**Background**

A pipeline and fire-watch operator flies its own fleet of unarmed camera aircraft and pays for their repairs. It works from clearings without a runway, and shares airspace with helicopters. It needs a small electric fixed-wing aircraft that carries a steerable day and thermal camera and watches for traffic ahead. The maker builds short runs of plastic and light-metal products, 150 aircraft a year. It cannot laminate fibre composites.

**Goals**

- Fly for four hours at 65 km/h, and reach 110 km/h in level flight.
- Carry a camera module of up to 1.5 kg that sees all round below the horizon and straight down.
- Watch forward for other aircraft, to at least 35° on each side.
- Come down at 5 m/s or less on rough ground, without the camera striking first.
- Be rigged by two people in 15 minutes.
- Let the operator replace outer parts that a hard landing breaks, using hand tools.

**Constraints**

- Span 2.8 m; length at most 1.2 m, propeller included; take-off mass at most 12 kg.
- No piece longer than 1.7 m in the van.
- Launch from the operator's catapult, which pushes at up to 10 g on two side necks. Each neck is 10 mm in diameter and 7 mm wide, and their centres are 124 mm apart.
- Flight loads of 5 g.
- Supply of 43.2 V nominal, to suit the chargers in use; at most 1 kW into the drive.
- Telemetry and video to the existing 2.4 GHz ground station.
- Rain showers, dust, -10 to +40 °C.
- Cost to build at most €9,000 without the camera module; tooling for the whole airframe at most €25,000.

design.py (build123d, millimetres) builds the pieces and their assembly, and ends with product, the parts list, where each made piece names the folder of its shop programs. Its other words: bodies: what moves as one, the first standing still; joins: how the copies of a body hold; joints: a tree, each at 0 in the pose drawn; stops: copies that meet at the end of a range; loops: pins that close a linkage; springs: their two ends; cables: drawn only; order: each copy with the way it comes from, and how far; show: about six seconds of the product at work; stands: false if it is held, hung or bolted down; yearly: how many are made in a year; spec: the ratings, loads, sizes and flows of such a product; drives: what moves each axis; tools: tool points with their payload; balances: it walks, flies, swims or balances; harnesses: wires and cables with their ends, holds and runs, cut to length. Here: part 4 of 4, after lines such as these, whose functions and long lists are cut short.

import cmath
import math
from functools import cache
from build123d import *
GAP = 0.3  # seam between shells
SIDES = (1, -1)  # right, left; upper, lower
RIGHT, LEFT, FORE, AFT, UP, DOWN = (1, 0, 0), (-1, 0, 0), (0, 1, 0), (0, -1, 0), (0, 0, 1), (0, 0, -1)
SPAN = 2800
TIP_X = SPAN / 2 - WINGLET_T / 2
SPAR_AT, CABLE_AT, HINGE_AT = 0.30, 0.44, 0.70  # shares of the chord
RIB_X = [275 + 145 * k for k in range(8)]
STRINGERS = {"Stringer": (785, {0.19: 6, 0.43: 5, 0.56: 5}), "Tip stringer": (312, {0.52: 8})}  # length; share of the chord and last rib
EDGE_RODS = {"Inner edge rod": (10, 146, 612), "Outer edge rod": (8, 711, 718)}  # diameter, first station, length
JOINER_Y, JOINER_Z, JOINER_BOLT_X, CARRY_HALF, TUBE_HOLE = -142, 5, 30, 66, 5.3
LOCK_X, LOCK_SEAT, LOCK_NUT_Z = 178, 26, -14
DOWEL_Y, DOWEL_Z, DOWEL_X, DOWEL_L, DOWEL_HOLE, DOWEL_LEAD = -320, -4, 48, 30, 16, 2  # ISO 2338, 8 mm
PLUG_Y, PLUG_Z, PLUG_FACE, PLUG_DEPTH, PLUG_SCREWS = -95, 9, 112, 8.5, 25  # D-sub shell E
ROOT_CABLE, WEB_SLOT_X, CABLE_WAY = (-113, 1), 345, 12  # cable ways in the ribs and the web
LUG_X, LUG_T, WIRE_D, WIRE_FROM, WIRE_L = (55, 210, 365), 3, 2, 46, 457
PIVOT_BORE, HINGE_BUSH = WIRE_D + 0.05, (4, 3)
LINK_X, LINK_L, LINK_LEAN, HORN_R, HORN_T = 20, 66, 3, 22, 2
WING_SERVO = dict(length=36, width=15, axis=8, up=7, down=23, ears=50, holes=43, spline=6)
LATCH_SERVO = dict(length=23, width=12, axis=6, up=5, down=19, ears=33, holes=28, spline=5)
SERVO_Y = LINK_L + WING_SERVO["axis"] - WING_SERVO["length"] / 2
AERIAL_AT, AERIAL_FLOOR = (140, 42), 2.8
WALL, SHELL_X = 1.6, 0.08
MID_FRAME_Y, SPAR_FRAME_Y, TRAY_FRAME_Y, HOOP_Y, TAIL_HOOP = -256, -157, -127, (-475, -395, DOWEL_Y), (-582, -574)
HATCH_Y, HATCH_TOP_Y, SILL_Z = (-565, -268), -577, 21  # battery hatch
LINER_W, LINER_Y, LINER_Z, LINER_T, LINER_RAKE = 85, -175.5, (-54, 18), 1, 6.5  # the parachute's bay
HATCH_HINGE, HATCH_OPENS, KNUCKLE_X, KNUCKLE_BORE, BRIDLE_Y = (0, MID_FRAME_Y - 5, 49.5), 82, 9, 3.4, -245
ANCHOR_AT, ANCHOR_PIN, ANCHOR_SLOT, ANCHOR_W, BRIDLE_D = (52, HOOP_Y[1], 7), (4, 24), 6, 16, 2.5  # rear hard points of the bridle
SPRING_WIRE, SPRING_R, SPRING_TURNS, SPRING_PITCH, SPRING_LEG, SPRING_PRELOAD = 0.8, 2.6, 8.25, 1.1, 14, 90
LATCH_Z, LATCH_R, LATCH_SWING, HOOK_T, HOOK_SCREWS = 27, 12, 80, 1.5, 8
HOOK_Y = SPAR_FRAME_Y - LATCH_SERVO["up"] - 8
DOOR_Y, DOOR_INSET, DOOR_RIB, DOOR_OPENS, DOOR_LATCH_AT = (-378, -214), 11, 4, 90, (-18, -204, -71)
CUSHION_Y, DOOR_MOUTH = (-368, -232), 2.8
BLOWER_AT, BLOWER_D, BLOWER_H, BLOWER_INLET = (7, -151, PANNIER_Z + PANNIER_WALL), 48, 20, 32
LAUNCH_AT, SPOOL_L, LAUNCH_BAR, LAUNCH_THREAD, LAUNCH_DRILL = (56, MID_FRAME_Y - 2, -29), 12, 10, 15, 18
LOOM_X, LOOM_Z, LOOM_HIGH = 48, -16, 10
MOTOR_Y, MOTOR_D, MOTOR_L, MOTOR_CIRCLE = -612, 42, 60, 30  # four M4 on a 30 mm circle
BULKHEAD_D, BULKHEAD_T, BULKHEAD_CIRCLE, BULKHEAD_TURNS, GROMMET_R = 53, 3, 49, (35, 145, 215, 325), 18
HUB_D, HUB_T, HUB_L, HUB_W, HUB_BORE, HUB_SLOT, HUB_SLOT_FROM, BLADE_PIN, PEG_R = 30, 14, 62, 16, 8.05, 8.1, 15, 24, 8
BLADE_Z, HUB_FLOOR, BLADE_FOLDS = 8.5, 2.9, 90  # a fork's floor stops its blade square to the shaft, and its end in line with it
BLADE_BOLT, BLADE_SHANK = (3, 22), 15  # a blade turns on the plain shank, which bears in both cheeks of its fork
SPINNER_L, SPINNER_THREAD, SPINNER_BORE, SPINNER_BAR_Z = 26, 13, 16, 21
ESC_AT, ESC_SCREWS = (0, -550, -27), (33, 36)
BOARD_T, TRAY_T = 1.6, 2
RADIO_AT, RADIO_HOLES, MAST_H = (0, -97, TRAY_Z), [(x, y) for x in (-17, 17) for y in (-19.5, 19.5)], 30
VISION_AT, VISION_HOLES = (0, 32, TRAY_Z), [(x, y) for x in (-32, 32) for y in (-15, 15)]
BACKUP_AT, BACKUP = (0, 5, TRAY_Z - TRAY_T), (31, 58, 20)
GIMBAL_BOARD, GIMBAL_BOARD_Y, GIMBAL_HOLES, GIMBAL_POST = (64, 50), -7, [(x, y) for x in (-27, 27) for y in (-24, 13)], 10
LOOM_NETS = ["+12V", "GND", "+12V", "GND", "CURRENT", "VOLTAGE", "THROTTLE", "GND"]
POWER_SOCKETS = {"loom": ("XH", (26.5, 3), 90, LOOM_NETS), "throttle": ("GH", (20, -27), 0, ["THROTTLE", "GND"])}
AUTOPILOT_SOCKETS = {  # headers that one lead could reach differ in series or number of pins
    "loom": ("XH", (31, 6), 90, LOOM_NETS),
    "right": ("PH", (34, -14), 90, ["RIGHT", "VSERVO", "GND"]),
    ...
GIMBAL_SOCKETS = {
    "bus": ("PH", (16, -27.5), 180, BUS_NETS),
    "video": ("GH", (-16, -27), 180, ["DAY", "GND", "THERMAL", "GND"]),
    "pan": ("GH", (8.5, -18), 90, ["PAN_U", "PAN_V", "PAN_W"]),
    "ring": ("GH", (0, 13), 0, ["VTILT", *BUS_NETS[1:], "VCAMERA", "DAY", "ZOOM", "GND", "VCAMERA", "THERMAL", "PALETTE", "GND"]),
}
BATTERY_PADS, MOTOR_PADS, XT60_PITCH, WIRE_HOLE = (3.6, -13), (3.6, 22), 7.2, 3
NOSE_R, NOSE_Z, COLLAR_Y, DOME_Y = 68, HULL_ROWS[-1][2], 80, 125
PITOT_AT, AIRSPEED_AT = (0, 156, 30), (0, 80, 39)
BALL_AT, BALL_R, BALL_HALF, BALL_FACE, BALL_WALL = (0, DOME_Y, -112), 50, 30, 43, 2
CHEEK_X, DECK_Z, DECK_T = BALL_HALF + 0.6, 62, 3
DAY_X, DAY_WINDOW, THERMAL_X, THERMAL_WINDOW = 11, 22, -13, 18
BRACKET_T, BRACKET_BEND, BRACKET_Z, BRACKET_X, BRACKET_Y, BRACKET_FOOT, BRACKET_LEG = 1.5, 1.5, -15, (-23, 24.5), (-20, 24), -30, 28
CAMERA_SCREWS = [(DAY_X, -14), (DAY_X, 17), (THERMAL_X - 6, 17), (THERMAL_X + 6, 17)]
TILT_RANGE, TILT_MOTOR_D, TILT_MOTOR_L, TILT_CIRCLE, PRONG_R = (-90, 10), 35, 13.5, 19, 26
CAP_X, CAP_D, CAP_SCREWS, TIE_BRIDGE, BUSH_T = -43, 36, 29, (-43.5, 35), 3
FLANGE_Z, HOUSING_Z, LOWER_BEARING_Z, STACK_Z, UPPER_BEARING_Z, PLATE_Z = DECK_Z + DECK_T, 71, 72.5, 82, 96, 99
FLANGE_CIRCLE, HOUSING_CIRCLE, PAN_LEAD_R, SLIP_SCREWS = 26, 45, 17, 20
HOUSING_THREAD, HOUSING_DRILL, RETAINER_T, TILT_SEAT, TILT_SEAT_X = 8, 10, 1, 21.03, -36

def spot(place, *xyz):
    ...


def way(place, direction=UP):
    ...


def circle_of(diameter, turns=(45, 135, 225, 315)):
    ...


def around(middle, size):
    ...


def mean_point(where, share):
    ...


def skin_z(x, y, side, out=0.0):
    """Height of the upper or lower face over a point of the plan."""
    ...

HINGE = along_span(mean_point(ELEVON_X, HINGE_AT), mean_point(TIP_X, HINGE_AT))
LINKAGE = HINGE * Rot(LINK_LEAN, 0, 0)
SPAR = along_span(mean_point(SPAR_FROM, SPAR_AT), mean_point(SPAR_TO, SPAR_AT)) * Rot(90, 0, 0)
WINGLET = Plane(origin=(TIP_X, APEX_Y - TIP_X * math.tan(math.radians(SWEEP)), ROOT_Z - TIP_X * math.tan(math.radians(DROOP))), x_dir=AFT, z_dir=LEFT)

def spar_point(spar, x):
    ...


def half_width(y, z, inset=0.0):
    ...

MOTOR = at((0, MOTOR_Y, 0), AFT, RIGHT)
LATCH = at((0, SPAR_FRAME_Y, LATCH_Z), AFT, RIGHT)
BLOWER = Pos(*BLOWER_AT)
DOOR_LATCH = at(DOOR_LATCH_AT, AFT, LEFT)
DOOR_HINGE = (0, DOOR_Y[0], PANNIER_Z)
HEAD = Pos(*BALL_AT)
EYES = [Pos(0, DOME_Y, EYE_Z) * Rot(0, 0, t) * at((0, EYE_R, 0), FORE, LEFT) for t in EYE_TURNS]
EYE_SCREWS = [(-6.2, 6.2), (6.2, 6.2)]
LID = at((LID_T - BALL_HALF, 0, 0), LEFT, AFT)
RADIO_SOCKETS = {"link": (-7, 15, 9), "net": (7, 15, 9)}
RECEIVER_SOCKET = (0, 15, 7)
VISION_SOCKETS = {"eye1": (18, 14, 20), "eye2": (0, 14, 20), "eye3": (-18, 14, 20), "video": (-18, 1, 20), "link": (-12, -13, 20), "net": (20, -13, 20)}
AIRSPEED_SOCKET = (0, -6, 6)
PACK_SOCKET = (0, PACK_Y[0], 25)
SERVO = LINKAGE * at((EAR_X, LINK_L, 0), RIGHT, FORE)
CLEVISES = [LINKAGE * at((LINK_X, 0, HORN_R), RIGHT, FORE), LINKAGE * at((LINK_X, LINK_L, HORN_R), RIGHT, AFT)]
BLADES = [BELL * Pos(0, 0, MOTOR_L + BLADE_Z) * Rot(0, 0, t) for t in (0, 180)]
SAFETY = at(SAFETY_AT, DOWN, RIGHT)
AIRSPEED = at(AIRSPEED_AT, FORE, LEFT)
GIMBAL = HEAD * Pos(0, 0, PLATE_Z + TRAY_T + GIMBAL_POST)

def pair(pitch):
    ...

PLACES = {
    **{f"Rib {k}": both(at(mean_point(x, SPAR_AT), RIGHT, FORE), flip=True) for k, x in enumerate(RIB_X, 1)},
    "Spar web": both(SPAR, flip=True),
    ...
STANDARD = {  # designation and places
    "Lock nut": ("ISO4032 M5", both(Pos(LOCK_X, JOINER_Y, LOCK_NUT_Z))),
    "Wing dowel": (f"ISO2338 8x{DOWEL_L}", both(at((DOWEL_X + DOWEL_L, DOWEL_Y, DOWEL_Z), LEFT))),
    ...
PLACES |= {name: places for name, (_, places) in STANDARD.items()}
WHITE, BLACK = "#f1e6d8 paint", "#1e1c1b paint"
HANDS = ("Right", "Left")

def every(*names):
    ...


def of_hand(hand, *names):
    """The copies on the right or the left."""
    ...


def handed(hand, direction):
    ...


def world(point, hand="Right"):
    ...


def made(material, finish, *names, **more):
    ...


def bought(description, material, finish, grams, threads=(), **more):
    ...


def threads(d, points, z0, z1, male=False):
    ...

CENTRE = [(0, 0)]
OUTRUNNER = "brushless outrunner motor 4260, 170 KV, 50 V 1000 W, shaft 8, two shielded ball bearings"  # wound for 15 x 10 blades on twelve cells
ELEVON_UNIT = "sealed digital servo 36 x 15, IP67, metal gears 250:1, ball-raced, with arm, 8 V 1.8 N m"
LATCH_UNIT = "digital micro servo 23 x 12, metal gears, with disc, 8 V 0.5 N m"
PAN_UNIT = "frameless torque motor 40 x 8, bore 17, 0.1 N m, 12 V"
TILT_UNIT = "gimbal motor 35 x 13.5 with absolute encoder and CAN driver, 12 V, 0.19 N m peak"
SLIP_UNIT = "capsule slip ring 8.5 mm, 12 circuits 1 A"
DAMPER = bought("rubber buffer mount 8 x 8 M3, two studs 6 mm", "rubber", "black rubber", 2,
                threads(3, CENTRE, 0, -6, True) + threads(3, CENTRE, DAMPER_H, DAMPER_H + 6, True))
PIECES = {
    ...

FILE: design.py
    **made("PA12", BLACK, "Nose frame", "Sensor bridge"),
    **made("PA12", "white plastic", "Nose ring", "Spar frame", "Battery cradle", "Tail frame", "Avionics sill", "Latch keeper",
           *[f"{h} {n}" for h in HANDS for n in ("root rib", "spar box", "tip rib", "servo frame")]),
    **made("ABS", WHITE, "Aerial cover", *[f"{h} {n}" for h in HANDS for n in ("shell", "upper skin", "lower skin")]),
    **made("plywood", "plywood", "Spar web", "Rear spar", *[f"Rib {k + 1}" for k in range(len(RIB_X))]),
    **made("spruce", "spruce", *STRINGERS, *EDGE_RODS),
    **made("brass C360", "brass", "Hinge bush"),
    **made("phenolic laminate", "black plastic", "Horn", "Battery tray", "Avionics tray"),
    **made("phenolic laminate", WHITE, "Hinge lug"),
    **made("aluminium 7075-T6", "aluminium", "Spar cap", "Wing joiner", "Carry-through"),
    **made("aluminium 6061-T6", "aluminium", "Wing socket", "Motor bulkhead", "Yoke deck", "Camera plate", "Pan cap", "Rotor spacer", "Ball lid"),
    **made("aluminium 6061-T6", "aluminium", "Pan housing", threads=threads(2.5, circle_of(HOUSING_CIRCLE), 25, 25 - HOUSING_THREAD)),
    **made("aluminium 7075-T6", "aluminium", "Pan shaft", threads=threads(3, circle_of(FLANGE_CIRCLE), 0, 5)),
    **made("aluminium 7075-T6", "black anodised", "Propeller hub"),
    **made("aluminium 6061-T6", "black anodised", "Spinner", threads=threads(8, CENTRE, 0, SPINNER_THREAD)),
    **made("aluminium 5052-H32", "aluminium", "Camera bracket"),
    **made("stainless steel 303", "stainless steel", "Launch lug", "Bridle spool", folder="spool"),
    **made("stainless steel 304", "stainless steel", "Latch hook", "Hinge wire", "Bearing retainer", "Trim plate"),
    **made("aluminium 7075-T6", "aluminium", "Launch bar", threads=[t for s in SIDES for t in threads(5, CENTRE, s * LAUNCH_AT[0], s * (LAUNCH_AT[0] - LAUNCH_THREAD))]),
    **made("stainless spring steel 301", "stainless steel", "Hatch spring"),
    **made("rubber EPDM", "black rubber", "Cable bush"),
    **made("foam", "black foam", "Hatch gasket", "Ball gasket", "Battery pad"),  # closed-cell EPDM
    **made("FR4", "green", "Power board", "Autopilot board", "Gimbal board"),
    **{name: {"bought": designation} for name, (designation, _) in STANDARD.items()},
    **{f"{where} {part} ring": {"bought": f"BEARING {size}"} for where, size in (("Tilt", 6801), ("Upper", 6802), ("Lower", 6803)) for part in ("inner", "outer")},
    "Motor stator": bought(OUTRUNNER, "aluminium and copper", "black anodised", 190, threads(4, circle_of(MOTOR_CIRCLE), 0, 7)),
    "Motor bell": bought(OUTRUNNER, "aluminium and steel", "aluminium", 125, threads(8, CENTRE, MOTOR_L + HUB_T - 2, MOTOR_L + HUB_T + SPINNER_THREAD - 2, True)),
    "Blade": bought("folding carbon pusher propeller blade 15 x 10 inch, 8 mm root", "carbon epoxy", "#4a4542 plastic", 20),
    "Blade bolt": bought("socket head blade bolt M3 x 22 with plain shank 3 x 15, class 12.9", "alloy steel 12.9", "blackened steel", 1.6,
                         threads(BLADE_BOLT[0], CENTRE, -BLADE_SHANK, -BLADE_BOLT[1], True)),
    "Speed controller": bought("brushless speed controller 12S 60 V 40 A, sensorless, with brake and supply current limiter, set to 19 A", "aluminium", "blue anodised", 45),
    "Battery": bought("lithium-ion battery pack 12S, built to size, 43.2 V 19 Ah, sealed against spray, with protection and thermistor, XT60 socket, webbing lifting loop", "cells in shrink sleeve", "#27456e plastic", 3600),
    "Backup battery": bought("lithium polymer battery 3S 11.1 V 750 mAh, with protection, balancer and thermistor, XT30 lead", "pouch cells", "#27456e plastic", 66),
    "Battery strap": bought("hook-and-loop strap 20 x 350", "fabric", "black fabric", 7, flexible=True),
    "Backup strap": bought("hook-and-loop strap 10 x 180", "fabric", "black fabric", 1.5, flexible=True),
    "Safety socket": bought("XT60 panel socket, 60 V 30 A", "PA6", "yellow plastic", 6),
    "Safety plug": bought("XT60 arming plug with bridged contacts, 60 V 30 A", "PA6", "red plastic", 7),
    "Grommet": bought("rubber grommet for a 12 mm hole, 12 x 8, 3 mm panel", "rubber", "black rubber", 1, flexible=True),
    "Wing servo": bought(ELEVON_UNIT, "aluminium", "black anodised", 40),
    "Wing servo arm": bought(ELEVON_UNIT, "aluminium", "black anodised", 4),
    "Latch servo": bought(LATCH_UNIT, "aluminium", "black anodised", 18),
    "Latch servo disc": bought(LATCH_UNIT, "aluminium", "aluminium", 2.5, threads(2, pair(HOOK_SCREWS), SPAR_FRAME_Y - HOOK_Y, SPAR_FRAME_Y - HOOK_Y - 3.5)),
    "Clevis": bought("aluminium clevis M3 for an M2 screw pin", "aluminium", "black anodised", 1,
                     threads(2, CENTRE, -1.15, -3) + [{"male": False, "d": 3, "pitch": 0.5, "from": [18, 0, 0], "to": [8, 0, 0]}]),
    "Wing screw": bought("wing screw M5 x 40, DIN 316, with nylon locking patch, black", "steel", "black zinc steel", 11, threads(5, CENTRE, LOCK_NUT_Z - LOCK_SEAT, 0, True)),
    "Thumb screw": bought("knurled thumb screw M4 x 8, low, head 16 x 3.5, nylon", "PA6", "black plastic", 1, threads(4, CENTRE, 0, -8, True)),
    "Root socket": bought("D-sub 5W1 socket, shell E, one coaxial and four 5 A contacts", "steel and PBT", "nickel", 7),
    "Root plug": bought("D-sub 5W1 plug, shell E, one coaxial and four 5 A contacts", "steel and PBT", "nickel", 7),
    "Aerial": bought("self-adhesive dipole antenna 2.4 GHz", "FR4", "black plastic", 1.5),
    "Radio": bought("radio modem 2.4 GHz for telemetry and video, 12 V 5 W", "aluminium", "black anodised", 55),
    "Satellite receiver": bought("GNSS receiver with patch antenna and compass, 5 V 0.5 W", "ABS", "black plastic", 30),
    "Vision computer": bought("vision computer with video encoder, 12 V 6 W", "aluminium", "grey anodised", 95),
    "Airspeed sensor": bought("differential pressure sensor module, I2C, 5 V", "PA6", "black plastic", 5),
    "Pitot tube": bought("pitot-static tube 6 x 70", "aluminium", "aluminium", 7),
    "Avoidance camera": bought("USB camera module 16 x 16 with M12 lens, 50 degrees across, 5 V 0.5 W", "aluminium", "black anodised", 7, threads(2, EYE_SCREWS, 0, -5)),
    "Daylight camera": bought("daylight zoom block camera 10x, 12 V 2 W", "aluminium", "black anodised", 80, threads(2, CAMERA_SCREWS[:2], BRACKET_Z, BRACKET_Z + 5)),
    "Thermal camera": bought("thermal camera core 21 x 21 with lens, 12 V 1 W", "aluminium", "grey anodised", 28, threads(2, CAMERA_SCREWS[2:], BRACKET_Z, BRACKET_Z + 5)),
    "Daylight window": bought("coated glass window 22 x 1.5", "glass", "clear", 1.4),
    "Thermal window": bought("germanium window 18 x 1.5", "germanium glass", "clear", 2),  # clear to infrared only
    "Eye window": bought("coated glass window 22 x 1", "glass", "clear", 1),
    "Avionics seal": bought("self-adhesive closed-cell foam tape 3 x 2, 460 mm long", "foam", "black foam", 0.4),
    "Blower": bought("high-speed radial blower 50 x 50 x 20, 12 V 6 W, 14 m3/h, 600 Pa", "PBT", "black plastic", 32),
    "Parachute": bought("annular recovery parachute 2.4 m, Cd 2.2, 26 g/m2 cloth, with slider, spring pilot chute and aramid bridle, pressed into its bag", "fabric", "orange fabric", 290),
    "Cushion": bought("inflatable landing cushion 480 x 250 x 250, 30 litres, with inlet flap and relief vent, folded", "fabric", "grey fabric", 70),
    "Lead sleeve": bought("silicone sleeve 4 x 3, 9 mm long", "silicone", "black rubber", 0.1),
    "Pan stator": bought(PAN_UNIT, "silicon steel and copper", "copper", 60),
    "Pan rotor": bought(PAN_UNIT, "steel ring with neodymium magnets", "nickel", 22.4),
    "Tilt stator": bought(TILT_UNIT, "aluminium and copper", "black anodised", 30, threads(2.5, circle_of(TILT_CIRCLE), TILT_MOTOR_L, TILT_MOTOR_L - 5)),
    "Tilt rotor": bought(TILT_UNIT, "aluminium and steel", "black anodised", 20, threads(2.5, circle_of(TILT_CIRCLE), 0, 4)),
    "Slip ring body": bought(SLIP_UNIT, "PBT", "black plastic", 3),
    "Slip ring rotor": bought(SLIP_UNIT, "PBT", "black plastic", 1),
    "Encoder ring": bought("encoder ring magnet 22 x 15 x 5, diametric, sintered N42", "sintered neodymium", "nickel", 7.6),
    "Pan circlip": bought("shaft circlip DIN 471 15 x 1, groove 14.3 x 1.1", "spring steel", "blackened spring steel", 0.7, flexible=True),
    "Tilt circlip": bought("shaft circlip DIN 471 12 x 1, groove 11.5 x 1.1", "spring steel", "blackened spring steel", 0.5, flexible=True),
    "Autopilot damper": DAMPER,
    "Head damper": bought("fail-safe rubber grommet mount 12 x 14 for an 8 mm hole, with steel sleeve and end washers for M3", "rubber", "black rubber", 3, flexible=True),
    "Receiver post": bought("hexagon standoff M3 x 30, female-female, 5.5 across flats, brass", "brass", "brass", 5.9, threads(3, CENTRE, 0, 8) + threads(3, CENTRE, MAST_H, MAST_H - 8)),
    "Gimbal post": bought("hexagon standoff M3 x 10, female-female, 5.5 across flats, brass", "brass", "brass", 1.7, threads(3, CENTRE, 0, GIMBAL_POST)),
}
PIECES["Pushrod"]["finish"] = "black zinc steel"


# ================================================================ joins and order of assembly
RIBS = [f"Rib {k + 1}" for k in range(len(RIB_X))]
FRAMES = ["Tail frame", "Battery cradle", "Parachute frame", "Spar frame", "Avionics sill", "Nose ring"]
INSERTS = {"Hatch insert": "Tail frame", "Bulkhead insert": "Tail frame", "Controller insert": "Tail frame", "Power board insert": "Tail frame",
           "Keeper insert": "Latch keeper", "Nose insert": "Nose ring", "Cover insert": "Nose frame", "Damper insert": "Nose frame", "Bridge insert": "Nose frame",
           "Bracket insert": "Ball shell", "Lid insert": "Ball shell", "Avionics insert": "Avionics sill"}


def joined(how, host, copies):
    return [[copy, host, how] for copy in copies]


def stringers(hand, side):
    """The copies under the upper or the lower skin."""
    rows = [of_hand(hand, name) for name in STRINGERS]
    return [copy for row in rows for copy in (row[:len(row) // 2] if side > 0 else row[len(row) // 2:])]


def wing_joins(hand):
    own, mine = lambda name: f"{hand} {name}-1", lambda *names: of_hand(hand, *names)
    frame = [*mine(*RIBS, *EDGE_RODS, "Rear spar"), own("root rib"), own("spar box"), own("tip rib")]
    upper_cap, lower_cap = mine("Spar cap")
    return [*joined("glue", own("lower skin"), [*frame, *stringers(hand, -1), lower_cap, own("servo frame"), own("upper skin")]),
            *joined("glue", own("upper skin"), [*frame, *stringers(hand, 1), upper_cap]),
            *joined("glue", *mine("Spar web"), mine("Spar cap", *RIBS)),
            *joined("glue", *mine("Wing socket"), [own("root rib"), *mine("Rib 1")]),
            *joined("glue", own("spar box"), mine("Wing socket", "Spar cap", "Spar web", "Rib 1", "Lock nut")),
            *joined("glue", *mine("Rear spar"), mine("Hinge lug")),
            *joined("glue", own("root rib"), mine("Wing dowel")),
            *joined("glue", own("elevon"), mine("Horn", "Hinge bush")),
            *joined("glue", own("winglet"), mine("Aerial")),
            *joined("press", own("tip rib"), mine("Winglet insert")),
            *joined("press", own("winglet"), mine("Knob insert")),
            *joined("press", own("servo frame"), mine("Servo cover insert"))]


def put(copies, direction=None, travel=60, **more):
    """A step of the order; a piece's name stands for all its copies."""
    if isinstance(copies, str):
        copies = [copies] if copies[0] == "@" else every(copies)
    return {"put": copies, **({"from": list(direction), "travel": travel} if direction is not None else {}), **more}


def fit(name, hand=None, travel=30):
    """Screws, nuts, pins and inserts go in along their own axes."""
    steps = {}
    for copy, place in zip(every(name), PLACES[name]):
        if hand is None or copy in of_hand(hand, name):
            steps.setdefault(tuple(handed("Right", way(place))), []).append(copy)
    return [put(copies, direction, travel) for direction, copies in steps.items()]


def group(name, *steps):
    return {"group": name, "steps": list(steps)}


def latch_order(number):
    """Servo and hook of the parachute hatch (1) or the cushion door (2)."""
    screws = lambda name: put(every(name)[2 * number - 2:2 * number], AFT, 30)
    return [put([f"Latch servo-{number}", f"Latch servo disc-{number}"], AFT, 40), screws("Latch servo screw"), put([f"Latch hook-{number}"], AFT, 30), screws("Hook screw")]


def wing_order(hand):
    own, mine, side = lambda name: f"{hand} {name}", lambda *names: of_hand(hand, *names), hand.lower()
    inboard, outboard = handed(hand, LEFT), handed(hand, RIGHT)
    above, below, ahead, behind, along = (handed(hand, way(LINKAGE, d)) for d in (UP, DOWN, FORE, AFT, RIGHT))
    upper_cap, lower_cap = mine("Spar cap")
    return [
        group(f"{side} root rib", put(own("root rib")), *fit("Wing dowel", hand), put(mine("Root plug"), inboard), *fit("Root plug screw", hand)),
        group(f"{side} tip rib", put(own("tip rib")), *fit("Winglet insert", hand)),
        group(f"{side} spar box", put(own("spar box")), put(mine("Lock nut"), DOWN)),
        group(f"{side} servo frame", put(own("servo frame")), *fit("Servo cover insert", hand)),
        group(f"{side} servo", put(own("servo cover")), put(mine("Wing servo", "Wing servo arm"), along), *fit("Servo screw", hand)),
        group(f"{side} elevon", put(own("elevon")), put(mine("Horn"), above),
              put(mine("Hinge bush"), path=[handed(hand, way(HINGE, move)) for move in ((-HINGE_BUSH[1] - GAP, 0, 0), (0, 30, 0))])),
        group(f"{side} pushrod", put(mine("Pushrod")), *[put([copy], d) for copy, d in zip(mine("Pushrod nut", "Clevis"), (behind, ahead) * 2)]),
        group(f"{side} wing", put(own("lower skin")), put([lower_cap], UP), put(stringers(hand, -1), UP), put(mine(*RIBS), UP),
              put([f"@{side} spar box"], UP), put(mine("Spar web", "Rear spar"), UP), *[put(mine(name), UP) for name in EDGE_RODS], put(stringers(hand, 1), UP),
              put([f"@{side} root rib"], UP), put([f"@{side} tip rib"], UP), put(mine("Wing socket"), inboard, 240),
              put([upper_cap], UP), put([f"@{side} servo frame"], UP), put(mine("Hinge lug"), handed(hand, way(HINGE, AFT))),
              put(own("upper skin"), UP), put([f"@{side} elevon"], handed(hand, way(HINGE, AFT)), 100), put(mine("Hinge wire"), along, WIRE_L + 10),
              put([f"@{side} servo"], below), *fit("Servo cover screw", hand), put([f"@{side} pushrod"], above), *fit("Clevis screw", hand),
              *fit("Clevis nut", hand),
              put(own("winglet"), outboard), *fit("Winglet screw", hand), *fit("Knob insert", hand), put(mine("Aerial"), inboard),
              put(mine("Aerial cover"), inboard, 20), *fit("Thumb screw", hand))]


ORDER = [  # Screws in metal threads get thread locker unless they have a lock nut. The safety plug goes in last, on the catapult.
    *wing_order("Right"), *wing_order("Left"),
    group("bulkhead", put("Motor bulkhead"), put("Grommet", FORE)),
    group("tail frame", put("Tail frame"), *fit("Bulkhead insert", travel=140), *fit("Controller insert"), *fit("Power board insert"), *fit("Hatch insert"),
          put("@bulkhead", path=[[0, 14, 0], [0, 0, 80]]), *fit("Bulkhead screw", travel=140),
          put(every("Motor stator", "Motor bell"), AFT), *fit("Motor screw", travel=140),
          put("Speed controller", path=[[0, 0, 25], [0, 60, 0], [0, 0, 80]]), *fit("Controller screw"),
          put("Safety socket", DOWN), *fit("Safety socket screw"),
          put("Power board", path=[[0, 0, 4], [0, 70, 0], [0, 0, 80]]), *fit("Power board screw")),
    group("battery cradle", put("Battery cradle"), *fit("Anchor pin", travel=35), put(["Pannier insert-1"], DOWN), put("Battery tray", UP, 90)),
    group("parachute frame", put("Parachute frame"), put("Battery pad", AFT), put("Launch bar", RIGHT, 130), *fit("Launch lug"), *fit("Launch screw")),
    group("spar frame", put("Spar frame"), put("Carry-through", RIGHT, 140), put(["Pannier insert-2"], DOWN), *latch_order(1)),
    group("pannier", put("Pannier"), *latch_order(2), put("Blower", UP), *fit("Blower screw"), put("Cushion door", DOWN, 30), put(["Hatch pin-2"], RIGHT, 70),
          put(["Latch pin-2"], AFT, 20), put("Cushion", path=[[0, -7, 0], [0, 0, 60]])),
    *[group(f"{h.lower()} stub", put(f"{h} stub"), *fit("Root socket", h), *fit("Root socket screw", h)) for h in HANDS],
    group("nose ring", put("Nose ring"), *fit("Nose insert")),
    group("avionics sill", put("Avionics sill"), *fit("Avionics insert")),
    group("tray", put("Avionics tray"), put("Autopilot damper", UP), *fit("Tray nut"), put("Autopilot board", UP), *fit("Autopilot nut"),
          put("Radio", UP), *fit("Radio screw"), put("Receiver post", UP), put("Backup battery", DOWN), put("Backup strap", in_place="tied"),
          put("Vision computer", UP), *fit("Computer screw"), *fit("Computer nut")),
    group("cameras", put("Camera bracket"), put(every("Daylight camera", "Thermal camera"), UP), *fit("Camera screw")),
    group("motor cheek", put("Motor cheek"), *fit("Deck insert", "Right")),
    group("bearing cheek", put("Bearing cheek"), *fit("Deck insert", "Left"), put(every("Tilt outer ring", "Tilt inner ring"), RIGHT)),
    group("ball", put("Ball shell"), *fit("Lid insert"), *fit("Bracket insert", travel=70), put(every("Daylight window", "Thermal window"), FORE),
          put(every("Tilt rotor", "Tilt stator"), RIGHT), *fit("Rotor screw", travel=70), put("@cameras", LEFT, 70), *fit("Bracket screw", travel=70),
          put("Ball gasket", LEFT), put("Ball lid", LEFT), *fit("Lid screw"), put("Cable bush", LEFT), put("@motor cheek", RIGHT), *fit("Stator screw"),
          put("@bearing cheek", LEFT), put("Tilt circlip", LEFT)),
    group("camera plate", put("Camera plate"), put("Head damper", DOWN, 20), *fit("Post screw"), put("Gimbal post", UP)),
    group("gimbal board", put("Gimbal board"), put(every("Slip ring body", "Slip ring rotor"), UP), *fit("Slip ring screw"), *fit("Slip ring nut")),
    group("head", put("Pan housing"), put(every("Lower outer ring", "Lower inner ring"), UP), put("Pan shaft", DOWN), put("Rotor spacer", UP),
          put(every("Pan stator", "Pan rotor"), UP), put("Pan cap", UP), put("Lead sleeve", UP), put(every("Upper outer ring", "Upper inner ring"), UP),
          put("Pan circlip", UP), put("@camera plate", UP), put("Bearing retainer", UP), *fit("Housing screw"), put("Encoder ring", UP),
          put("@gimbal board", UP), *fit("Gimbal board screw"),
          put("Yoke deck", DOWN), *fit("Flange screw"), put("@ball", DOWN), *fit("Deck screw"), put("Cheek cap", LEFT), *fit("Cap screw")),
    group("bridge", put("Sensor bridge"), *[put([copy], way(place, DOWN), 14) for copy, place in zip(every("Avoidance camera"), EYES)],
          *fit("Eye screw"), put("Pitot tube", AFT, 80), *[put([copy], FORE) for copy in every("Trim plate")], *fit("Trim bolt"), *fit("Trim nut")),
    group("nose frame", put("Nose frame"), *fit("Cover insert"), *fit("Damper insert"), *fit("Bridge insert"), put("Airspeed sensor", FORE), *fit("Airspeed screw")),
    group("keeper", put("Latch keeper"), *fit("Keeper insert"), put(["Latch pin-1"], FORE, 30)),
    group("nose cover", put("Nose cover"), *fit("Eye window")),
    put("Right shell"), *[put(f"@{name.lower()}", LEFT, 90) for name in FRAMES], put("Left shell", LEFT, 90), put("@right stub", RIGHT), put("@left stub", LEFT),
    *[put(of_hand(h, "Wing joiner"), handed(h, RIGHT), 120) for h in HANDS], put("Bridle spool", AFT, 20), put("Joiner bolt", path=[[0, -58, 0], [0, 0, 70]]), *fit("Joiner nut"),
    put("@tray", FORE, 220), put("@pannier", DOWN), *fit("Pannier screw", travel=40), put("Satellite receiver", path=[[0, 0, 3], [0, 30, 0], [0, 0, 50]]), *fit("Receiver screw", travel=45),
    put("@nose frame", FORE), *fit("Nose screw"), put("@head", path=[[0, 0, 2], [0, 150, 0]]), *fit("Head screw"),
    put("@bridge", FORE), *fit("Bridge screw"), put("@nose cover", FORE, 160), *fit("Cover screw"),
    put("Avionics seal", UP), put("Avionics hatch", UP), *fit("Avionics screw"),
    put("@keeper", path=[[0, -12, 0], [0, 0, 40]]), put("Parachute", UP, 130),
    put("Hatch spring", path=[[0, 9, 0], [0, 0, 30]]), put("Parachute hatch", UP, 30), put(["Hatch pin-1"], RIGHT, 50), *fit("Keeper screw"),
    put("Battery", UP, 130), put("Battery strap", in_place="tied"), put("Hatch gasket", UP),
    put("Battery hatch", turn={"at": world((0, HATCH_Y[1], 56)), "axis": LEFT, "angle": 6}, path=[[0, -8, 1], [0, 0, 60]]), *fit("Hatch screw"),
    put("@right wing", RIGHT, 230), put("@left wing", LEFT, 230), *fit("Wing screw", travel=50),
    put("Propeller hub", AFT), put("Blade", AFT), *fit("Blade bolt"), *fit("Blade nut"), put("Spinner", AFT), put("Safety plug", DOWN),
]
JOINS = [
    *wing_joins("Right"), *wing_joins("Left"),
    *[join for name, host in INSERTS.items() for join in joined("press", f"{host}-1", every(name))],  # all inserts are knurled and set hot
    *joined("press", "Motor cheek-1", of_hand("Right", "Deck insert")), *joined("press", "Bearing cheek-1", of_hand("Left", "Deck insert")),
    *joined("glue", "Right shell-1", every(*FRAMES, "Right stub", "Left shell")), *joined("glue", "Left shell-1", every(*FRAMES, "Left stub")),
    *joined("glue", "Carry-through-1", every("Spar frame", "Right stub", "Left stub")),
    *joined("glue", "Parachute frame-1", every("Battery pad", "Launch bar")),
    ["Pannier insert-1", "Battery cradle-1", "press"], ["Pannier insert-2", "Spar frame-1", "press"],
    ["Avionics seal-1", "Avionics sill-1", "glue"], *joined("glue", "Nose cover-1", every("Eye window")),
    *joined("glue", "Battery cradle-1", every("Battery tray", "Hatch gasket", "Anchor pin")),
    *joined("glue", "Cushion-1", every("Pannier", "Blower")),  # along both walls, and by its neck
    ["Latch pin-2", "Cushion door-1", "glue"], ["Hatch pin-2", "Pannier-1", "glue"],
    *joined("glue", "Ball shell-1", every("Daylight window", "Thermal window")),
    *joined("glue", "Pan shaft-1", every("Pan rotor", "Encoder ring", "Slip ring rotor")),
    *joined("press", "Pan shaft-1", every("Lower inner ring", "Upper inner ring")),
    ["Lower outer ring-1", "Pan housing-1", "press"], ["Upper outer ring-1", "Pan cap-1", "press"], ["Pan stator-1", "Pan housing-1", "glue"],
    ["Lead sleeve-1", "Pan cap-1", "press"],
    ["Tilt inner ring-1", "Ball lid-1", "press"], ["Cable bush-1", "Ball lid-1", "glue"], ["Tilt outer ring-1", "Bearing cheek-1", "glue"],
    ["Latch pin-1", "Latch keeper-1", "glue"], ["Hatch pin-1", "Parachute frame-1", "glue"], ["Pitot tube-1", "Sensor bridge-1", "glue"],
    *joined("tie", "Battery-1", every("Battery strap")),  # the straps close by hook and loop
    ["Backup strap-1", "Backup battery-1", "tie"], ["Backup strap-1", "Avionics tray-1", "tie"],
    ["Parachute-1", "Parachute frame-1", "rests"],  # its pilot chute presses against the hatch, and is tied to it
    ["Safety plug-1", "Safety socket-1", "press"],  # held by its sprung contacts, and pulled by hand
]


# ================================================================ motion
ELEVON_TRAVEL = 20


def hinge(name, on, moves, point, axis, travel=None, hand="Right", **more):
    return {"name": name, "type": "hinge", "on": on, "moves": moves, "at": world(point, hand), "axis": list(axis), **({"range": travel} if travel else {}), **more}


def elevon_axis(hand):
    """A positive turn lowers the trailing edge."""
    return handed(hand, way(LINKAGE, RIGHT if hand == "Right" else LEFT))


def elevon_joints(hand):
    """Servo arm, pushrod and horn form a parallelogram."""
    side, axis, travel = hand.lower(), elevon_axis(hand), around(0, 2 * ELEVON_TRAVEL)
    return [hinge(f"{side} elevon", "airframe", f"{side} servo arm", spot(LINKAGE, LINK_X, LINK_L, 0), axis, travel, hand),
            hinge(f"{side} clevis", f"{side} servo arm", f"{side} pushrod", CLEVISES[1].position, axis, None, hand),
            hinge(f"{side} elevon hinge", "airframe", f"{side} elevon", spot(HINGE, LUG_X[1], 0, 0), axis, None, hand)]


# ================================================================ lines of the parachute, all
def cord(d, hand, *points):
    """Each point has the direction in which the line passes it."""
    return {"d": d, "finish": "#f1e6d8 fabric", "through": [["airframe", world(p, hand), handed(hand, Vector(along).normalized())] for p, along in points]}


def bridle(hand):
    """Four legs of 3.5 kN aramid cord; the centre of gravity hangs between them, and an opening shock of 1.5 kN gives a rear leg 450 N.

    The rear one lies along the battery hatch's seam under tear-off tape, and is spliced round its pin.
    """
    pin_x, pin_y, pin_z = ANCHOR_AT
    outside = lambda y, z: (half_width(y, z, -BRIDLE_D / 2 - 0.2), y, z)
    return [cord(BRIDLE_D, hand, ((JOINER_BOLT_X, SPAR_FRAME_Y - SPOOL_L / 2, JOINER_Z + 5), UP), ((JOINER_BOLT_X - 4, LINER_Y - 0.5, LINER_Z[1] + 4), AFT)),
            cord(BRIDLE_D, hand, ((LINER_W / 2 - 0.5, BRIDLE_Y, 24.6), RIGHT), ((50, BRIDLE_Y, 24.6), RIGHT), (outside(BRIDLE_Y - 10, 23.5), AFT),
                 (outside(-290, 20), AFT), (outside(pin_y + 10, 20), AFT), ((pin_x + 2, pin_y, pin_z + 8), (-0.3, 0, -1)), ((pin_x, pin_y, pin_z + 2), DOWN))]


DOOR_LANYARD = {"d": 1, "finish": "grey fabric", "through": [["airframe", world((12, CUSHION_Y[0], -70)), AFT],
                                                             ["cushion door", world((17, DOOR_Y[0] + 8, BLOWER_AT[2] + 1.5)), RIGHT]]}


# ================================================================ wiring, all
# 43.2 V (50.4 V when full), 5 A in cruise, held to 15 A in the climb by the autopilot and to 19 A at launch by the speed controller:
# battery, 30 A fuse, shunt, safety plug, speed controller, propeller motor.
# Pulling the safety plug cuts the drive. Both batteries are charged at their own plugs, under the battery and avionics hatches.
# The battery lead is soldered to the power board on the bench, before the coating; only its plug waits for the battery.
# 43.2 V, 1.5 A: 3 A fuse straight from the battery, blocking diode, then the 5 A converter on the power board.
# 12 V, 4.4 A at most in flight: loom, autopilot; from there the servos' converter (1.8 A), and by a fuse each the radio (0.5 A), vision computer (0.7 A),
# gimbal bus (1.4 A) and blower (0.5 A, switched). Latches and blower work only in the descent, when elevons and camera head rest.
# The backup battery feeds this whole rail through a switch and a diode. The autopilot measures it, and holds it on only from arming until after landing.
# 7.9 V, 3.3 A at most: autopilot's converter; elevon servos by root and wing leads, hatch and door servos by their own fuses and leads.
# 5 V and 3.3 V, 0.3 A: autopilot's regulators; satellite receiver, airspeed sensor, logic. The vision computer feeds the avoidance cameras.
# Pan: bridge, angle sensor and the head's gyro on the gimbal board. Tilt: its own driver and encoder, on the bus through the slip ring, beside both cameras' leads.
def header(board, sockets, name, **more):
    return {"board": f"{board}-1", "ref": f"J{list(sockets).index(name) + 1}", "keyed": "like headers lie beyond the reach of its lead", **more}


def end(copy, by, point, out, row=None, hand="Right", **more):
    return {"on": copy, "by": by, "at": world(point, hand), "out": handed(hand, out), **({"row": handed(hand, row)} if row is not None else {}), **more}


def stuck(copy, point, along, hand="Right", by="tape"):
    return {"by": by, "on": copy, "at": world(point, hand), "along": handed(hand, along)}


def run(*via, hand="Right", **more):
    return {"via": [v if isinstance(v, (str, int)) else world(v, hand) for v in via], **more}


def wires(nets, size, amps, a="a", b="b", first=1):
    """Pin to pin; supplies and motor phases carry the lasting amps, signals next to nothing."""
    rows, signals = [], ["white", "yellow", "blue", "green", "orange", "violet"]
    for pin, net in enumerate(nets):
        colour = "black" if net == "GND" else "red" if net[0] in "+V" and net != "VOLTAGE" else signals.pop(0)
        loaded = colour in ("black", "red") or net.startswith(("PHASE", "PAN", "BLOWER"))
        rows.append([net, f"{a}.{pin + first}", f"{b}.{pin + 1}", f"{size} {colour}", amps if loaded else 0.02])
    return rows


def lead(name, after, a, via, b, nets, size, amps, hand="Right", holds=None, **more):
    return {"name": name, "after": after, "ends": {"a": a, "b": b}, "holds": holds or {}, "runs": [run("a", *via, "b", hand=hand, **more)], "wires": wires(nets, size, amps)}


def ready_made(name, after, a, via, b, kind, d, hand="Right", holds=None):
    return lead(name, after, a, via, b, [], "", 0, hand, holds) | {"cables": [{"kind": kind, "d": d, "from": "a", "to": "b"}]}


def from_autopilot(name, socket, after, via, b, amps, size="AWG28 silicone", hand="Right", holds=None, plugged=None):
    a = header("Autopilot board", AUTOPILOT_SOCKETS, socket, **({"after": plugged} if plugged else {}))
    return lead(name, after, a, via, b, AUTOPILOT_SOCKETS[socket][3], size, amps, hand, holds, cover="twisted")


def vision_plug(name):
    return end("Vision computer-1", "JST GH 4", Vector(VISION_AT) + VISION_SOCKETS[name], UP, RIGHT, keyed="by the length of its lead")


def radio_plug(name):
    return end("Radio-1", "JST GH 4", Vector(RADIO_AT) + RADIO_SOCKETS[name], FORE, RIGHT, keyed="by the length of its lead")


def wing_wiring(hand):
    side, own = hand.lower(), lambda name: of_hand(hand, name)[0]
    cups = lambda name, x, y, out: end(own(name), "solder", (x, PLUG_Y + y, PLUG_Z), out, FORE, hand, pitch=2)
    inner, outer, span = PLUG_FACE - 6, PLUG_FACE + PLUG_DEPTH + 6, (mean_point(TIP_X, CABLE_AT) - mean_point(0, CABLE_AT)).normalized()
    rim = lambda x, up: mean_point(x, CABLE_AT) + (0, 0, up * (CABLE_WAY / 2 - 2))
    ribs = lambda up, *numbers: {f"rib {k}": stuck(own(f"Rib {k}"), rim(RIB_X[k - 1], up), span, hand, "glue") for k in numbers}
    first = lambda up: {"skin": stuck(f"{hand} lower skin-1", (200, PLUG_Y - 5 * (1 + up), skin_z(200, PLUG_Y - 5 * (1 + up), -1, -1.5)), RIGHT, hand),
                        "rib 1": stuck(own("Rib 1"), (RIB_X[0], ROOT_CABLE[0], ROOT_CABLE[1] + 4 * up), RIGHT, hand, "glue")}
    web = lambda up: [(325, -150, 2 * up), spar_point(SPAR, WEB_SLOT_X) + (0, 0, 2.5 * up), (368, -278, 6 * up - 3)]
    servo = end(own("Wing servo"), "JST PH 3", spot(SERVO, 0, 0, -WING_SERVO["down"]), way(SERVO, DOWN), way(SERVO, RIGHT), hand)
    radio = end("Radio-1", "U.FL", Vector(RADIO_AT) + (14, 0, 16), UP, None, hand, exit=handed(hand, RIGHT), after="@tray")
    aerial = end(own("Aerial"), "U.FL", spot(WINGLET.location, AERIAL_AT[0], 30, 1 - AERIAL_FLOOR), LEFT, None, hand, exit=FORE)
    return [
        from_autopilot(f"{hand} root lead", side, own("Root socket"), [120, (38, -52, 12), (70, -86, 10)], cups("Root socket", inner, 4, LEFT), 1, "AWG24 PTFE", hand, plugged="@tray"),
        ready_made(f"{hand} root coax", own("Root socket"), radio, [96, (36, -103, -2), (60, -102, 8)], cups("Root socket", inner, -5, LEFT), *COAX, hand),
        lead(f"{hand} wing lead", f"@{side} servo frame", cups("Root plug", outer, 4, RIGHT),
             [78, "skin", 79, "rib 1", 275, *web(-1), "rib 2", BAY, "rib 3", BAY, "rib 4", 238, mean_point(RIB_X[4], CABLE_AT)],
             servo, AUTOPILOT_SOCKETS[side][3], "AWG24 PTFE", 1, hand, first(-1) | ribs(-1, 2, 3, 4), cover="twisted"),
        ready_made(f"{hand} wing coax", f"@{side} servo frame", cups("Root plug", outer, -5, RIGHT),
                   [78, "skin", 79, "rib 1", 275, *web(1), "rib 2", BAY, "rib 3", BAY, "rib 4", BAY, "rib 5", 168, spot(LINKAGE, 10, SERVO_Y + 35, 5),
                    "rib 6", BAY, "rib 7", BAY, "rib 8", 175, *(spot(WINGLET.location, *p) for p in ((90, 1, 16), (93, 6, 2), (104, 20, 0)))],
                   aerial, *COAX, hand, first(1) | ribs(1, *range(2, 9)))]


BAY = 157  # cable from rib to rib
COAX = ("micro coax 50 ohm", 1.13)
RING_NETS, HEAVY, FINE = GIMBAL_SOCKETS["ring"][3], "AWG12 silicone", "AWG30 silicone"
in_head = lambda *xyz: spot(HEAD, *xyz)
safety_cup = lambda side: end("Safety socket-1", "solder", spot(SAFETY, side * XT60_PITCH / 2, 0, -16), UP)
controller_lead = lambda x, y, out, **more: end("Speed controller-1", "lead", Vector(ESC_AT) + (x, y, 7), out, **more)
ring_leads = lambda copy, z, out: end(copy, "lead", spot(GIMBAL, 0, 0, z), out, RIGHT,
                                      pins={str(k): world(spot(GIMBAL, x, y, z)) for k, (x, y) in enumerate(circle_of(3.4, range(-45, 315, 30)), 1)})
yoke_plug = lambda copy, pins, side, out, **more: end(copy, f"PicoBlade {pins}", in_head(25 * side, 0, DECK_Z - 7), (out * side, 0, 0), FORE, fitted_in_place=True, **more)
LOOM_TAPES = {"aft": (-430, -10), "middle": (-368, -10), "fore": (-295, LOOM_HIGH), "tray": (-90, LOOM_Z + 4)}
HARNESSES = [
    lead("Battery lead", "Battery strap-1", {"board": "Power board-1", "ref": "J3"}, [58], end("Battery-1", "XT60", PACK_SOCKET, AFT, RIGHT), ["VBAT", "GND"], HEAVY, 20.5),
    {"name": "Motor supply", "after": "Power board-1",
     "ends": {"board": {"board": "Power board-1", "ref": "J4", "out": DOWN}, "cup": safety_cup(1), "minus": controller_lead(9, 25, FORE)},
     "runs": [run("board", 31, "cup"), run("board", 32, "minus")], "wires": wires(["VMAIN"], HEAVY, 19, "board", "cup") + wires(["GND"], HEAVY, 19, "board", "minus", 2)},
    lead("Armed supply", "Safety socket screw-1", safety_cup(-1), [30], controller_lead(-6, 25, FORE), ["VMOTOR"], HEAVY, 19),
    lead("Motor phases", "Motor screw-1", controller_lead(0, -25, AFT, row=RIGHT, pitch=4) | {"by": "solder"}, [70, (0, -592, 4)],
         end("Motor stator-1", "lead", spot(MOTOR, 0, -GROMMET_R, 7), FORE, RIGHT,
             pins={str(k): world(spot(MOTOR, x, y - GROMMET_R, 7)) for k, (x, y) in enumerate(circle_of(3.5, (210, 90, 330)), 1)}),
         ["PHASE_U", "PHASE_V", "PHASE_W"], "AWG12 PTFE", 17),
    lead("Throttle lead", "Power board screw-1", header("Power board", POWER_SOCKETS, "throttle"), [50, (21, -557, 12), (23, -562, -4)], controller_lead(13, -10, RIGHT, row=FORE),
         POWER_SOCKETS["throttle"][3], "AWG28 silicone", 0.02, cover="twisted"),
    lead("Loom", "@tray", header("Power board", POWER_SOCKETS, "loom", fitted_in_place=True),
         [125, (30, -516, 22), (45, -492, 14), "aft", 63, "middle", 79, (52, DOWEL_Y, 9), "fore", 212, (LOOM_X, MID_FRAME_Y, LOOM_HIGH), (LOOM_X, SPAR_FRAME_Y, LOOM_Z),
          (LOOM_X, TRAY_FRAME_Y, LOOM_Z), "tray", 100, (46, -45, -2), (35, -26, 14)],
         header("Autopilot board", AUTOPILOT_SOCKETS, "loom"), LOOM_NETS, "AWG24 PTFE", 2.2,
         holds={name: stuck("Right shell-1", (half_width(y, z, WALL + 2.4), y, z), FORE) for name, (y, z) in LOOM_TAPES.items()}, cover="braid"),
    *wing_wiring("Right"), *wing_wiring("Left"),
    from_autopilot("Latch lead", "latch", "@tray", [115, (-22, -66, 22), (-14, -105, 28)], end("Latch servo-1", "lead", spot(LATCH, -10, 0, -LATCH_SERVO["down"]), FORE, RIGHT), 0.5),
    from_autopilot("Blower lead", "blower", "Blower screw-1", [195, (-40, -34, 3), (-44, -38, -12), (-40, -48, -36), (-6, -90, -54), (-1, -100, -66), (-9, -108, -74), (-10, -120, -76)],
                   end("Blower-1", "lead", spot(BLOWER, -17, 17, 12), FORE, RIGHT), 0.5, plugged="Pannier screw-1"),
    from_autopilot("Door lead", "door", "Blower screw-1", [220, (26, -62, 4), (28, -68, -22), (20, -76, -42), (4, -94, -56), (0, -102, -67), (-12, -106, -73), (-21, -122, -76), (-26, -145, -76)],
                   end("Latch servo-2", "lead", spot(DOOR_LATCH, 3, 0, -LATCH_SERVO["down"]), FORE, RIGHT), 0.5, plugged="Pannier screw-1"),

    from_autopilot("Backup lead", "backup", "Computer nut-1", [125, (-39, -21, 17), (-45, -22, 0), (-43, -24, -24), (-28, -40, -36)],
                   end("Backup battery-1", "lead", Vector(BACKUP_AT) - (8, BACKUP[1] / 2, BACKUP[2] / 2), AFT, RIGHT), 4.4, "AWG20 silicone"),
    from_autopilot("Receiver lead", "receiver", "Receiver screw-1", [45], end("Satellite receiver-1", "JST GH 6", Vector(RADIO_AT) + (0, 0, MAST_H + 2) + RECEIVER_SOCKET, FORE, LEFT), 0.1),
    from_autopilot("Radio lead", "radio", "Computer nut-1", [45, (-8, -61, 5), (-7, -70, -7)], radio_plug("link"), 0.5),
    from_autopilot("Vision lead", "vision", "Computer nut-1", [45, (-12, 7, 13)], vision_plug("link"), 0.7),
    from_autopilot("Airspeed lead", "airspeed", "Computer nut-1", [115, (8, 15, 18), (6, 65, 20)],
                   end("Airspeed sensor-1", "JST GH 4", spot(AIRSPEED, *AIRSPEED_SOCKET), DOWN, RIGHT, after="Nose screw-1"), 0.02),
    from_autopilot("Gimbal bus", "gimbal", "Head screw-1", [130, (29, 12, 13), (28, 55, 14), (19, 88, 20)], header("Gimbal board", GIMBAL_SOCKETS, "bus"), 1.4, "AWG26 silicone"),
    lead("Network lead", "Computer nut-1", radio_plug("net"), [120, (14, -68, -5), (17, -45, 8), (19, 8, 13)], vision_plug("net"), ["TXP", "TXN", "RXP", "RXN"], FINE, 0.02, cover="twisted"),
    lead("Video lead", "Head screw-1", header("Gimbal board", GIMBAL_SOCKETS, "video"), [90, (-19, 88, 20), (-27, 58, 14), (-23, 38, 13)], vision_plug("video"),
         GIMBAL_SOCKETS["video"][3], FINE, 0.02, cover="twisted"),
    *[lead(f"Eye lead {k}", "Bridge screw-1", vision_plug(f"eye{k}"), via, end(f"Avoidance camera-{k}", "JST SH 4", spot(eye, 0, 0, -6), way(eye, DOWN), way(eye, RIGHT)),
           ["+5V", "DM", "DP", "GND"], FINE, 0.1, cover="twisted")
      for k, eye, via in zip((1, 2, 3), EYES, ([130, (16, 58, 18), (10, 98, 22), (15, 135, 14)], [140, (-2, 58, 15), (-8, 100, 20), (-6, 138, 29), (0, 154, 17)],
                                               [130, (-17, 58, 20), (-24, 98, 26), (-17, 135, 15)]))],
    *[ready_made(f"{name} hose", "Bridge screw-1", end("Airspeed sensor-1", "fitting", Vector(AIRSPEED_AT) + (x, 14, 0), FORE), [56],
                 end("Pitot tube-1", "fitting", Vector(PITOT_AT) + (x, -9, 0), AFT), "silicone hose", 3) for name, x in (("Pitot", 3), ("Static", -3))],
    lead("Pan phases", "Gimbal board screw-1", header("Gimbal board", GIMBAL_SOCKETS, "pan", fitted_in_place=True), [50, spot(GIMBAL, 4, -PAN_LEAD_R, 16), spot(GIMBAL, 0, -PAN_LEAD_R, 0)],
         end("Pan stator-1", "lead", in_head(0, -PAN_LEAD_R, STACK_Z + 11.6), UP, RIGHT, pitch=0.9), GIMBAL_SOCKETS["pan"][3], FINE, 0.8),
    lead("Slip ring upper leads", "Gimbal board screw-1", header("Gimbal board", GIMBAL_SOCKETS, "ring"), [38, spot(GIMBAL, 0, 6, 22)],
         ring_leads("Slip ring body-1", BOARD_T + 3, UP), RING_NETS, FINE, 0.5),
    {"name": "Slip ring lower leads", "after": "Flange screw-1",
     "ends": {"ring": ring_leads("Slip ring rotor-1", BOARD_T - 25, DOWN), "tilt": yoke_plug("Yoke deck-1", 4, 1, -1, mates="Tilt lead.a"),
              "cameras": yoke_plug("Yoke deck-1", 8, -1, -1, mates="Camera leads.tail")},
     "holds": {"fork": {"at": world(in_head(0, 0, FLANGE_Z - 1)), "along": DOWN}},
     "runs": [run("ring", 24, "fork"), run("fork", 26, "tilt"), run("fork", 26, "cameras")],
     "wires": wires(RING_NETS[:4], FINE, 0.5, "ring", "tilt") + wires(RING_NETS[4:], FINE, 0.2, "ring", "cameras", 5)},
    lead("Tilt lead", "Stator screw-1", yoke_plug("Motor cheek-1", 4, 1, 1, mates="Slip ring lower leads.tilt"), [47, in_head(39, 0, 46)],
         end("Tilt stator-1", "lead", in_head(BALL_HALF + TILT_MOTOR_L - 2.5, 0, TILT_MOTOR_D / 2), UP, FORE, pitch=0.9), RING_NETS[:4], FINE, 0.5, cover="twisted"),
    {"name": "Camera leads", "after": "Bracket screw-1",
     "ends": {"tail": yoke_plug("Bearing cheek-1", 8, -1, 1, mates="Slip ring lower leads.cameras"),
              "day": end("Daylight camera-1", "JST SH 4", in_head(-1.5, -14, 0), LEFT, UP, keyed="by the length of its lead"),
              "thermal": end("Thermal camera-1", "JST SH 4", in_head(THERMAL_X + 4, 10, 0), AFT, UP, keyed="by the length of its lead")},
     "holds": {"cheek": {"tie": "Bearing cheek-1", "at": world(in_head(TIE_BRIDGE[0] + 1.5, 0, TIE_BRIDGE[1])), "along": DOWN},
               "seal": {"by": "Cable bush-1", "at": world(spot(HEAD * LID, 0, 0, BUSH_T / 2)), "along": RIGHT}},
     "runs": [run("tail", 28, "cheek", 47, in_head(-43.5, 0, 8), in_head(-36, 0, 0), "seal"), run("seal", 29, "day"), run("seal", 24, "thermal")],
     "wires": wires(RING_NETS[4:8], FINE, 0.2, "tail", "day") + wires(RING_NETS[8:], FINE, 0.1, "tail", "thermal", 5)},
]

product = {
    "name": "Flying-wing camera aircraft, 2.8 m",
    "yearly": 150,
    "pieces": PIECES,
    "bodies": {
        "airframe": ["Spar frame-1"],
        "propeller": every("Motor bell", "Propeller hub", "Blade bolt", "Blade nut", "Spinner"),
        **{f"blade {k}": [f"Blade-{k}"] for k in (1, 2)},
        **{f"{h.lower()} servo arm": of_hand(h, "Wing servo arm") for h in HANDS},
        **{f"{h.lower()} pushrod": of_hand(h, "Pushrod", "Pushrod nut", "Clevis", "Clevis screw", "Clevis nut") for h in HANDS},
        **{f"{h.lower()} elevon": [f"{h} elevon-1", *of_hand(h, "Horn", "Hinge bush")] for h in HANDS},
        "yoke": every("Pan shaft", "Pan rotor", "Rotor spacer", "Lower inner ring", "Upper inner ring", "Encoder ring", "Pan circlip", "Slip ring rotor", "Yoke deck",
                      "Flange screw", "Deck screw", "Deck insert", "Motor cheek", "Bearing cheek", "Cheek cap", "Cap screw", "Tilt stator", "Stator screw", "Tilt outer ring"),
        "ball": every("Ball shell", "Ball lid", "Cable bush", "Ball gasket", "Lid insert", "Lid screw", "Tilt rotor", "Rotor screw", "Tilt inner ring", "Tilt circlip", "Camera bracket",
                      "Bracket insert", "Bracket screw", "Daylight camera", "Thermal camera", "Camera screw", "Daylight window", "Thermal window"),
        "hook": ["Latch servo disc-1", "Latch hook-1", *every("Hook screw")[:2]],
        "door hook": ["Latch servo disc-2", "Latch hook-2", *every("Hook screw")[2:]],
        "cushion door": ["Cushion door-1", "Latch pin-2"],
        "parachute hatch": every("Parachute hatch", "Latch keeper", "Keeper insert", "Keeper screw") + ["Latch pin-1"],
    },
    "joins": JOINS,
    "joints": [
        hinge("propeller", "airframe", "propeller", MOTOR.position, AFT),
        *[hinge(f"blade {k}", "propeller", f"blade {k}", spot(p, BLADE_PIN, 0, 0), way(p, AFT), (0, BLADE_FOLDS), holds_by="load") for k, p in enumerate(BLADES, 1)],
        *elevon_joints("Right"), *elevon_joints("Left"),
        hinge("pan", "airframe", "yoke", spot(HEAD, 0, 0, STACK_Z), UP),
        hinge("tilt", "yoke", "ball", BALL_AT, RIGHT, TILT_RANGE),
        hinge("latch", "airframe", "hook", LATCH.position, FORE, (0, LATCH_SWING)),
        hinge("hatch", "airframe", "parachute hatch", HATCH_HINGE, RIGHT, (0, HATCH_OPENS), after={"latch": LATCH_SWING}, holds_by=["Latch hook-1", "Latch pin-1"]),  # open, it slips off its pin
        hinge("door latch", "airframe", "door hook", DOOR_LATCH_AT, FORE, (0, LATCH_SWING)),
        hinge("door", "airframe", "cushion door", DOOR_HINGE, LEFT, (0, DOOR_OPENS), after={"door latch": LATCH_SWING}, holds_by=["Latch hook-2", "Latch pin-2"]),
    ],
    "loops": [{"between": [f"{h.lower()} pushrod", f"{h.lower()} elevon"], "at": world(CLEVISES[0].position, h), "axis": elevon_axis(h)} for h in HANDS],
    "stops": [*[{"joint": "hatch", "at": angle, "between": ["Parachute hatch-1", seat]} for angle, seat in ((0, "Right shell-1"), (HATCH_OPENS, "Parachute frame-1"))],
              *[{"joint": "door", "at": angle, "between": ["Cushion door-1", "Pannier-1"]} for angle in (0, DOOR_OPENS)],
              *[{"joint": f"blade {k}", "at": angle, "between": [f"Blade-{k}", "Propeller hub-1"]} for k in (1, 2) for angle in (0, BLADE_FOLDS)]],
    "springs": [{"copy": "Hatch spring-1", "from": ["airframe", world(Vector(HATCH_HINGE) + (SPRING_TURNS * SPRING_PITCH / 2, -SPRING_R, -SPRING_LEG))],
                 "to": ["parachute hatch", world(Vector(HATCH_HINGE) + (-SPRING_TURNS * SPRING_PITCH / 2, SPRING_LEG, SPRING_R))]}],
    "drives": [
        {"joint": "propeller", "by": every("Motor stator", "Motor bell"), "rated": 0.9, "peak": 1.3, "speed": 48000, "brake": False},
        *[{"joint": f"{h.lower()} elevon", "by": of_hand(h, "Wing servo", "Wing servo arm"), "rated": 0.6, "peak": 1.8, "speed": 300, "brake": False} for h in HANDS],
        {"joint": "pan", "by": every("Pan stator", "Pan rotor"), "rated": 0.1, "peak": 0.2, "speed": 90, "brake": False},
        {"joint": "tilt", "by": every("Tilt stator", "Tilt rotor"), "rated": 0.07, "peak": 0.19, "speed": 90, "brake": False},
        *[{"joint": joint, "by": [f"Latch servo-{k}", f"Latch servo disc-{k}"], "rated": 0.17, "peak": 0.5, "speed": 400, "brake": False}
          for k, joint in enumerate(("latch", "door latch"), 1)],
    ],
    "tools": [{"on": "Nose frame-1", "at": world((0, DOME_Y, NOSE_Z)), "payload_kg": 1.5}],  # the camera module, of which the head as drawn is a part
    "balances": True,
    "stands": False,  # it has no undercarriage, and lies on its catapult or a cradle
    "cables": [*bridle("Right"), *bridle("Left"), DOOR_LANYARD],
    "harnesses": HARNESSES,
    "order": ORDER,
    "show": [
        {"move": {"propeller": 1800, "right elevon": -20, "left elevon": -20, "tilt": 10}, "seconds": 1, "steady": True},
        {"move": {"propeller": 4500, "right elevon": -20, "left elevon": 20, "pan": -120, "tilt": -45}, "seconds": 1.5, "steady": True},
        {"move": {"propeller": 7200, "right elevon": 20, "left elevon": -20, "pan": -240, "tilt": -90}, "seconds": 1.5, "steady": True},
        {"move": {"propeller": 9000, "right elevon": 0, "left elevon": 0, "pan": -360, "tilt": 0}, "seconds": 1.5, "steady": True},
        {"move": {"blade 1": BLADE_FOLDS, "blade 2": BLADE_FOLDS, "latch": LATCH_SWING}, "seconds": 0.5},
        {"move": {"hatch": HATCH_OPENS, "door latch": LATCH_SWING}, "seconds": 0.5},
        {"move": {"door": DOOR_OPENS}, "seconds": 0.5},
    ],
    "spec": {"size": [SPAN, 1000, None], "grams": 10500, "volts": 43.2, "watts": 1000},
}
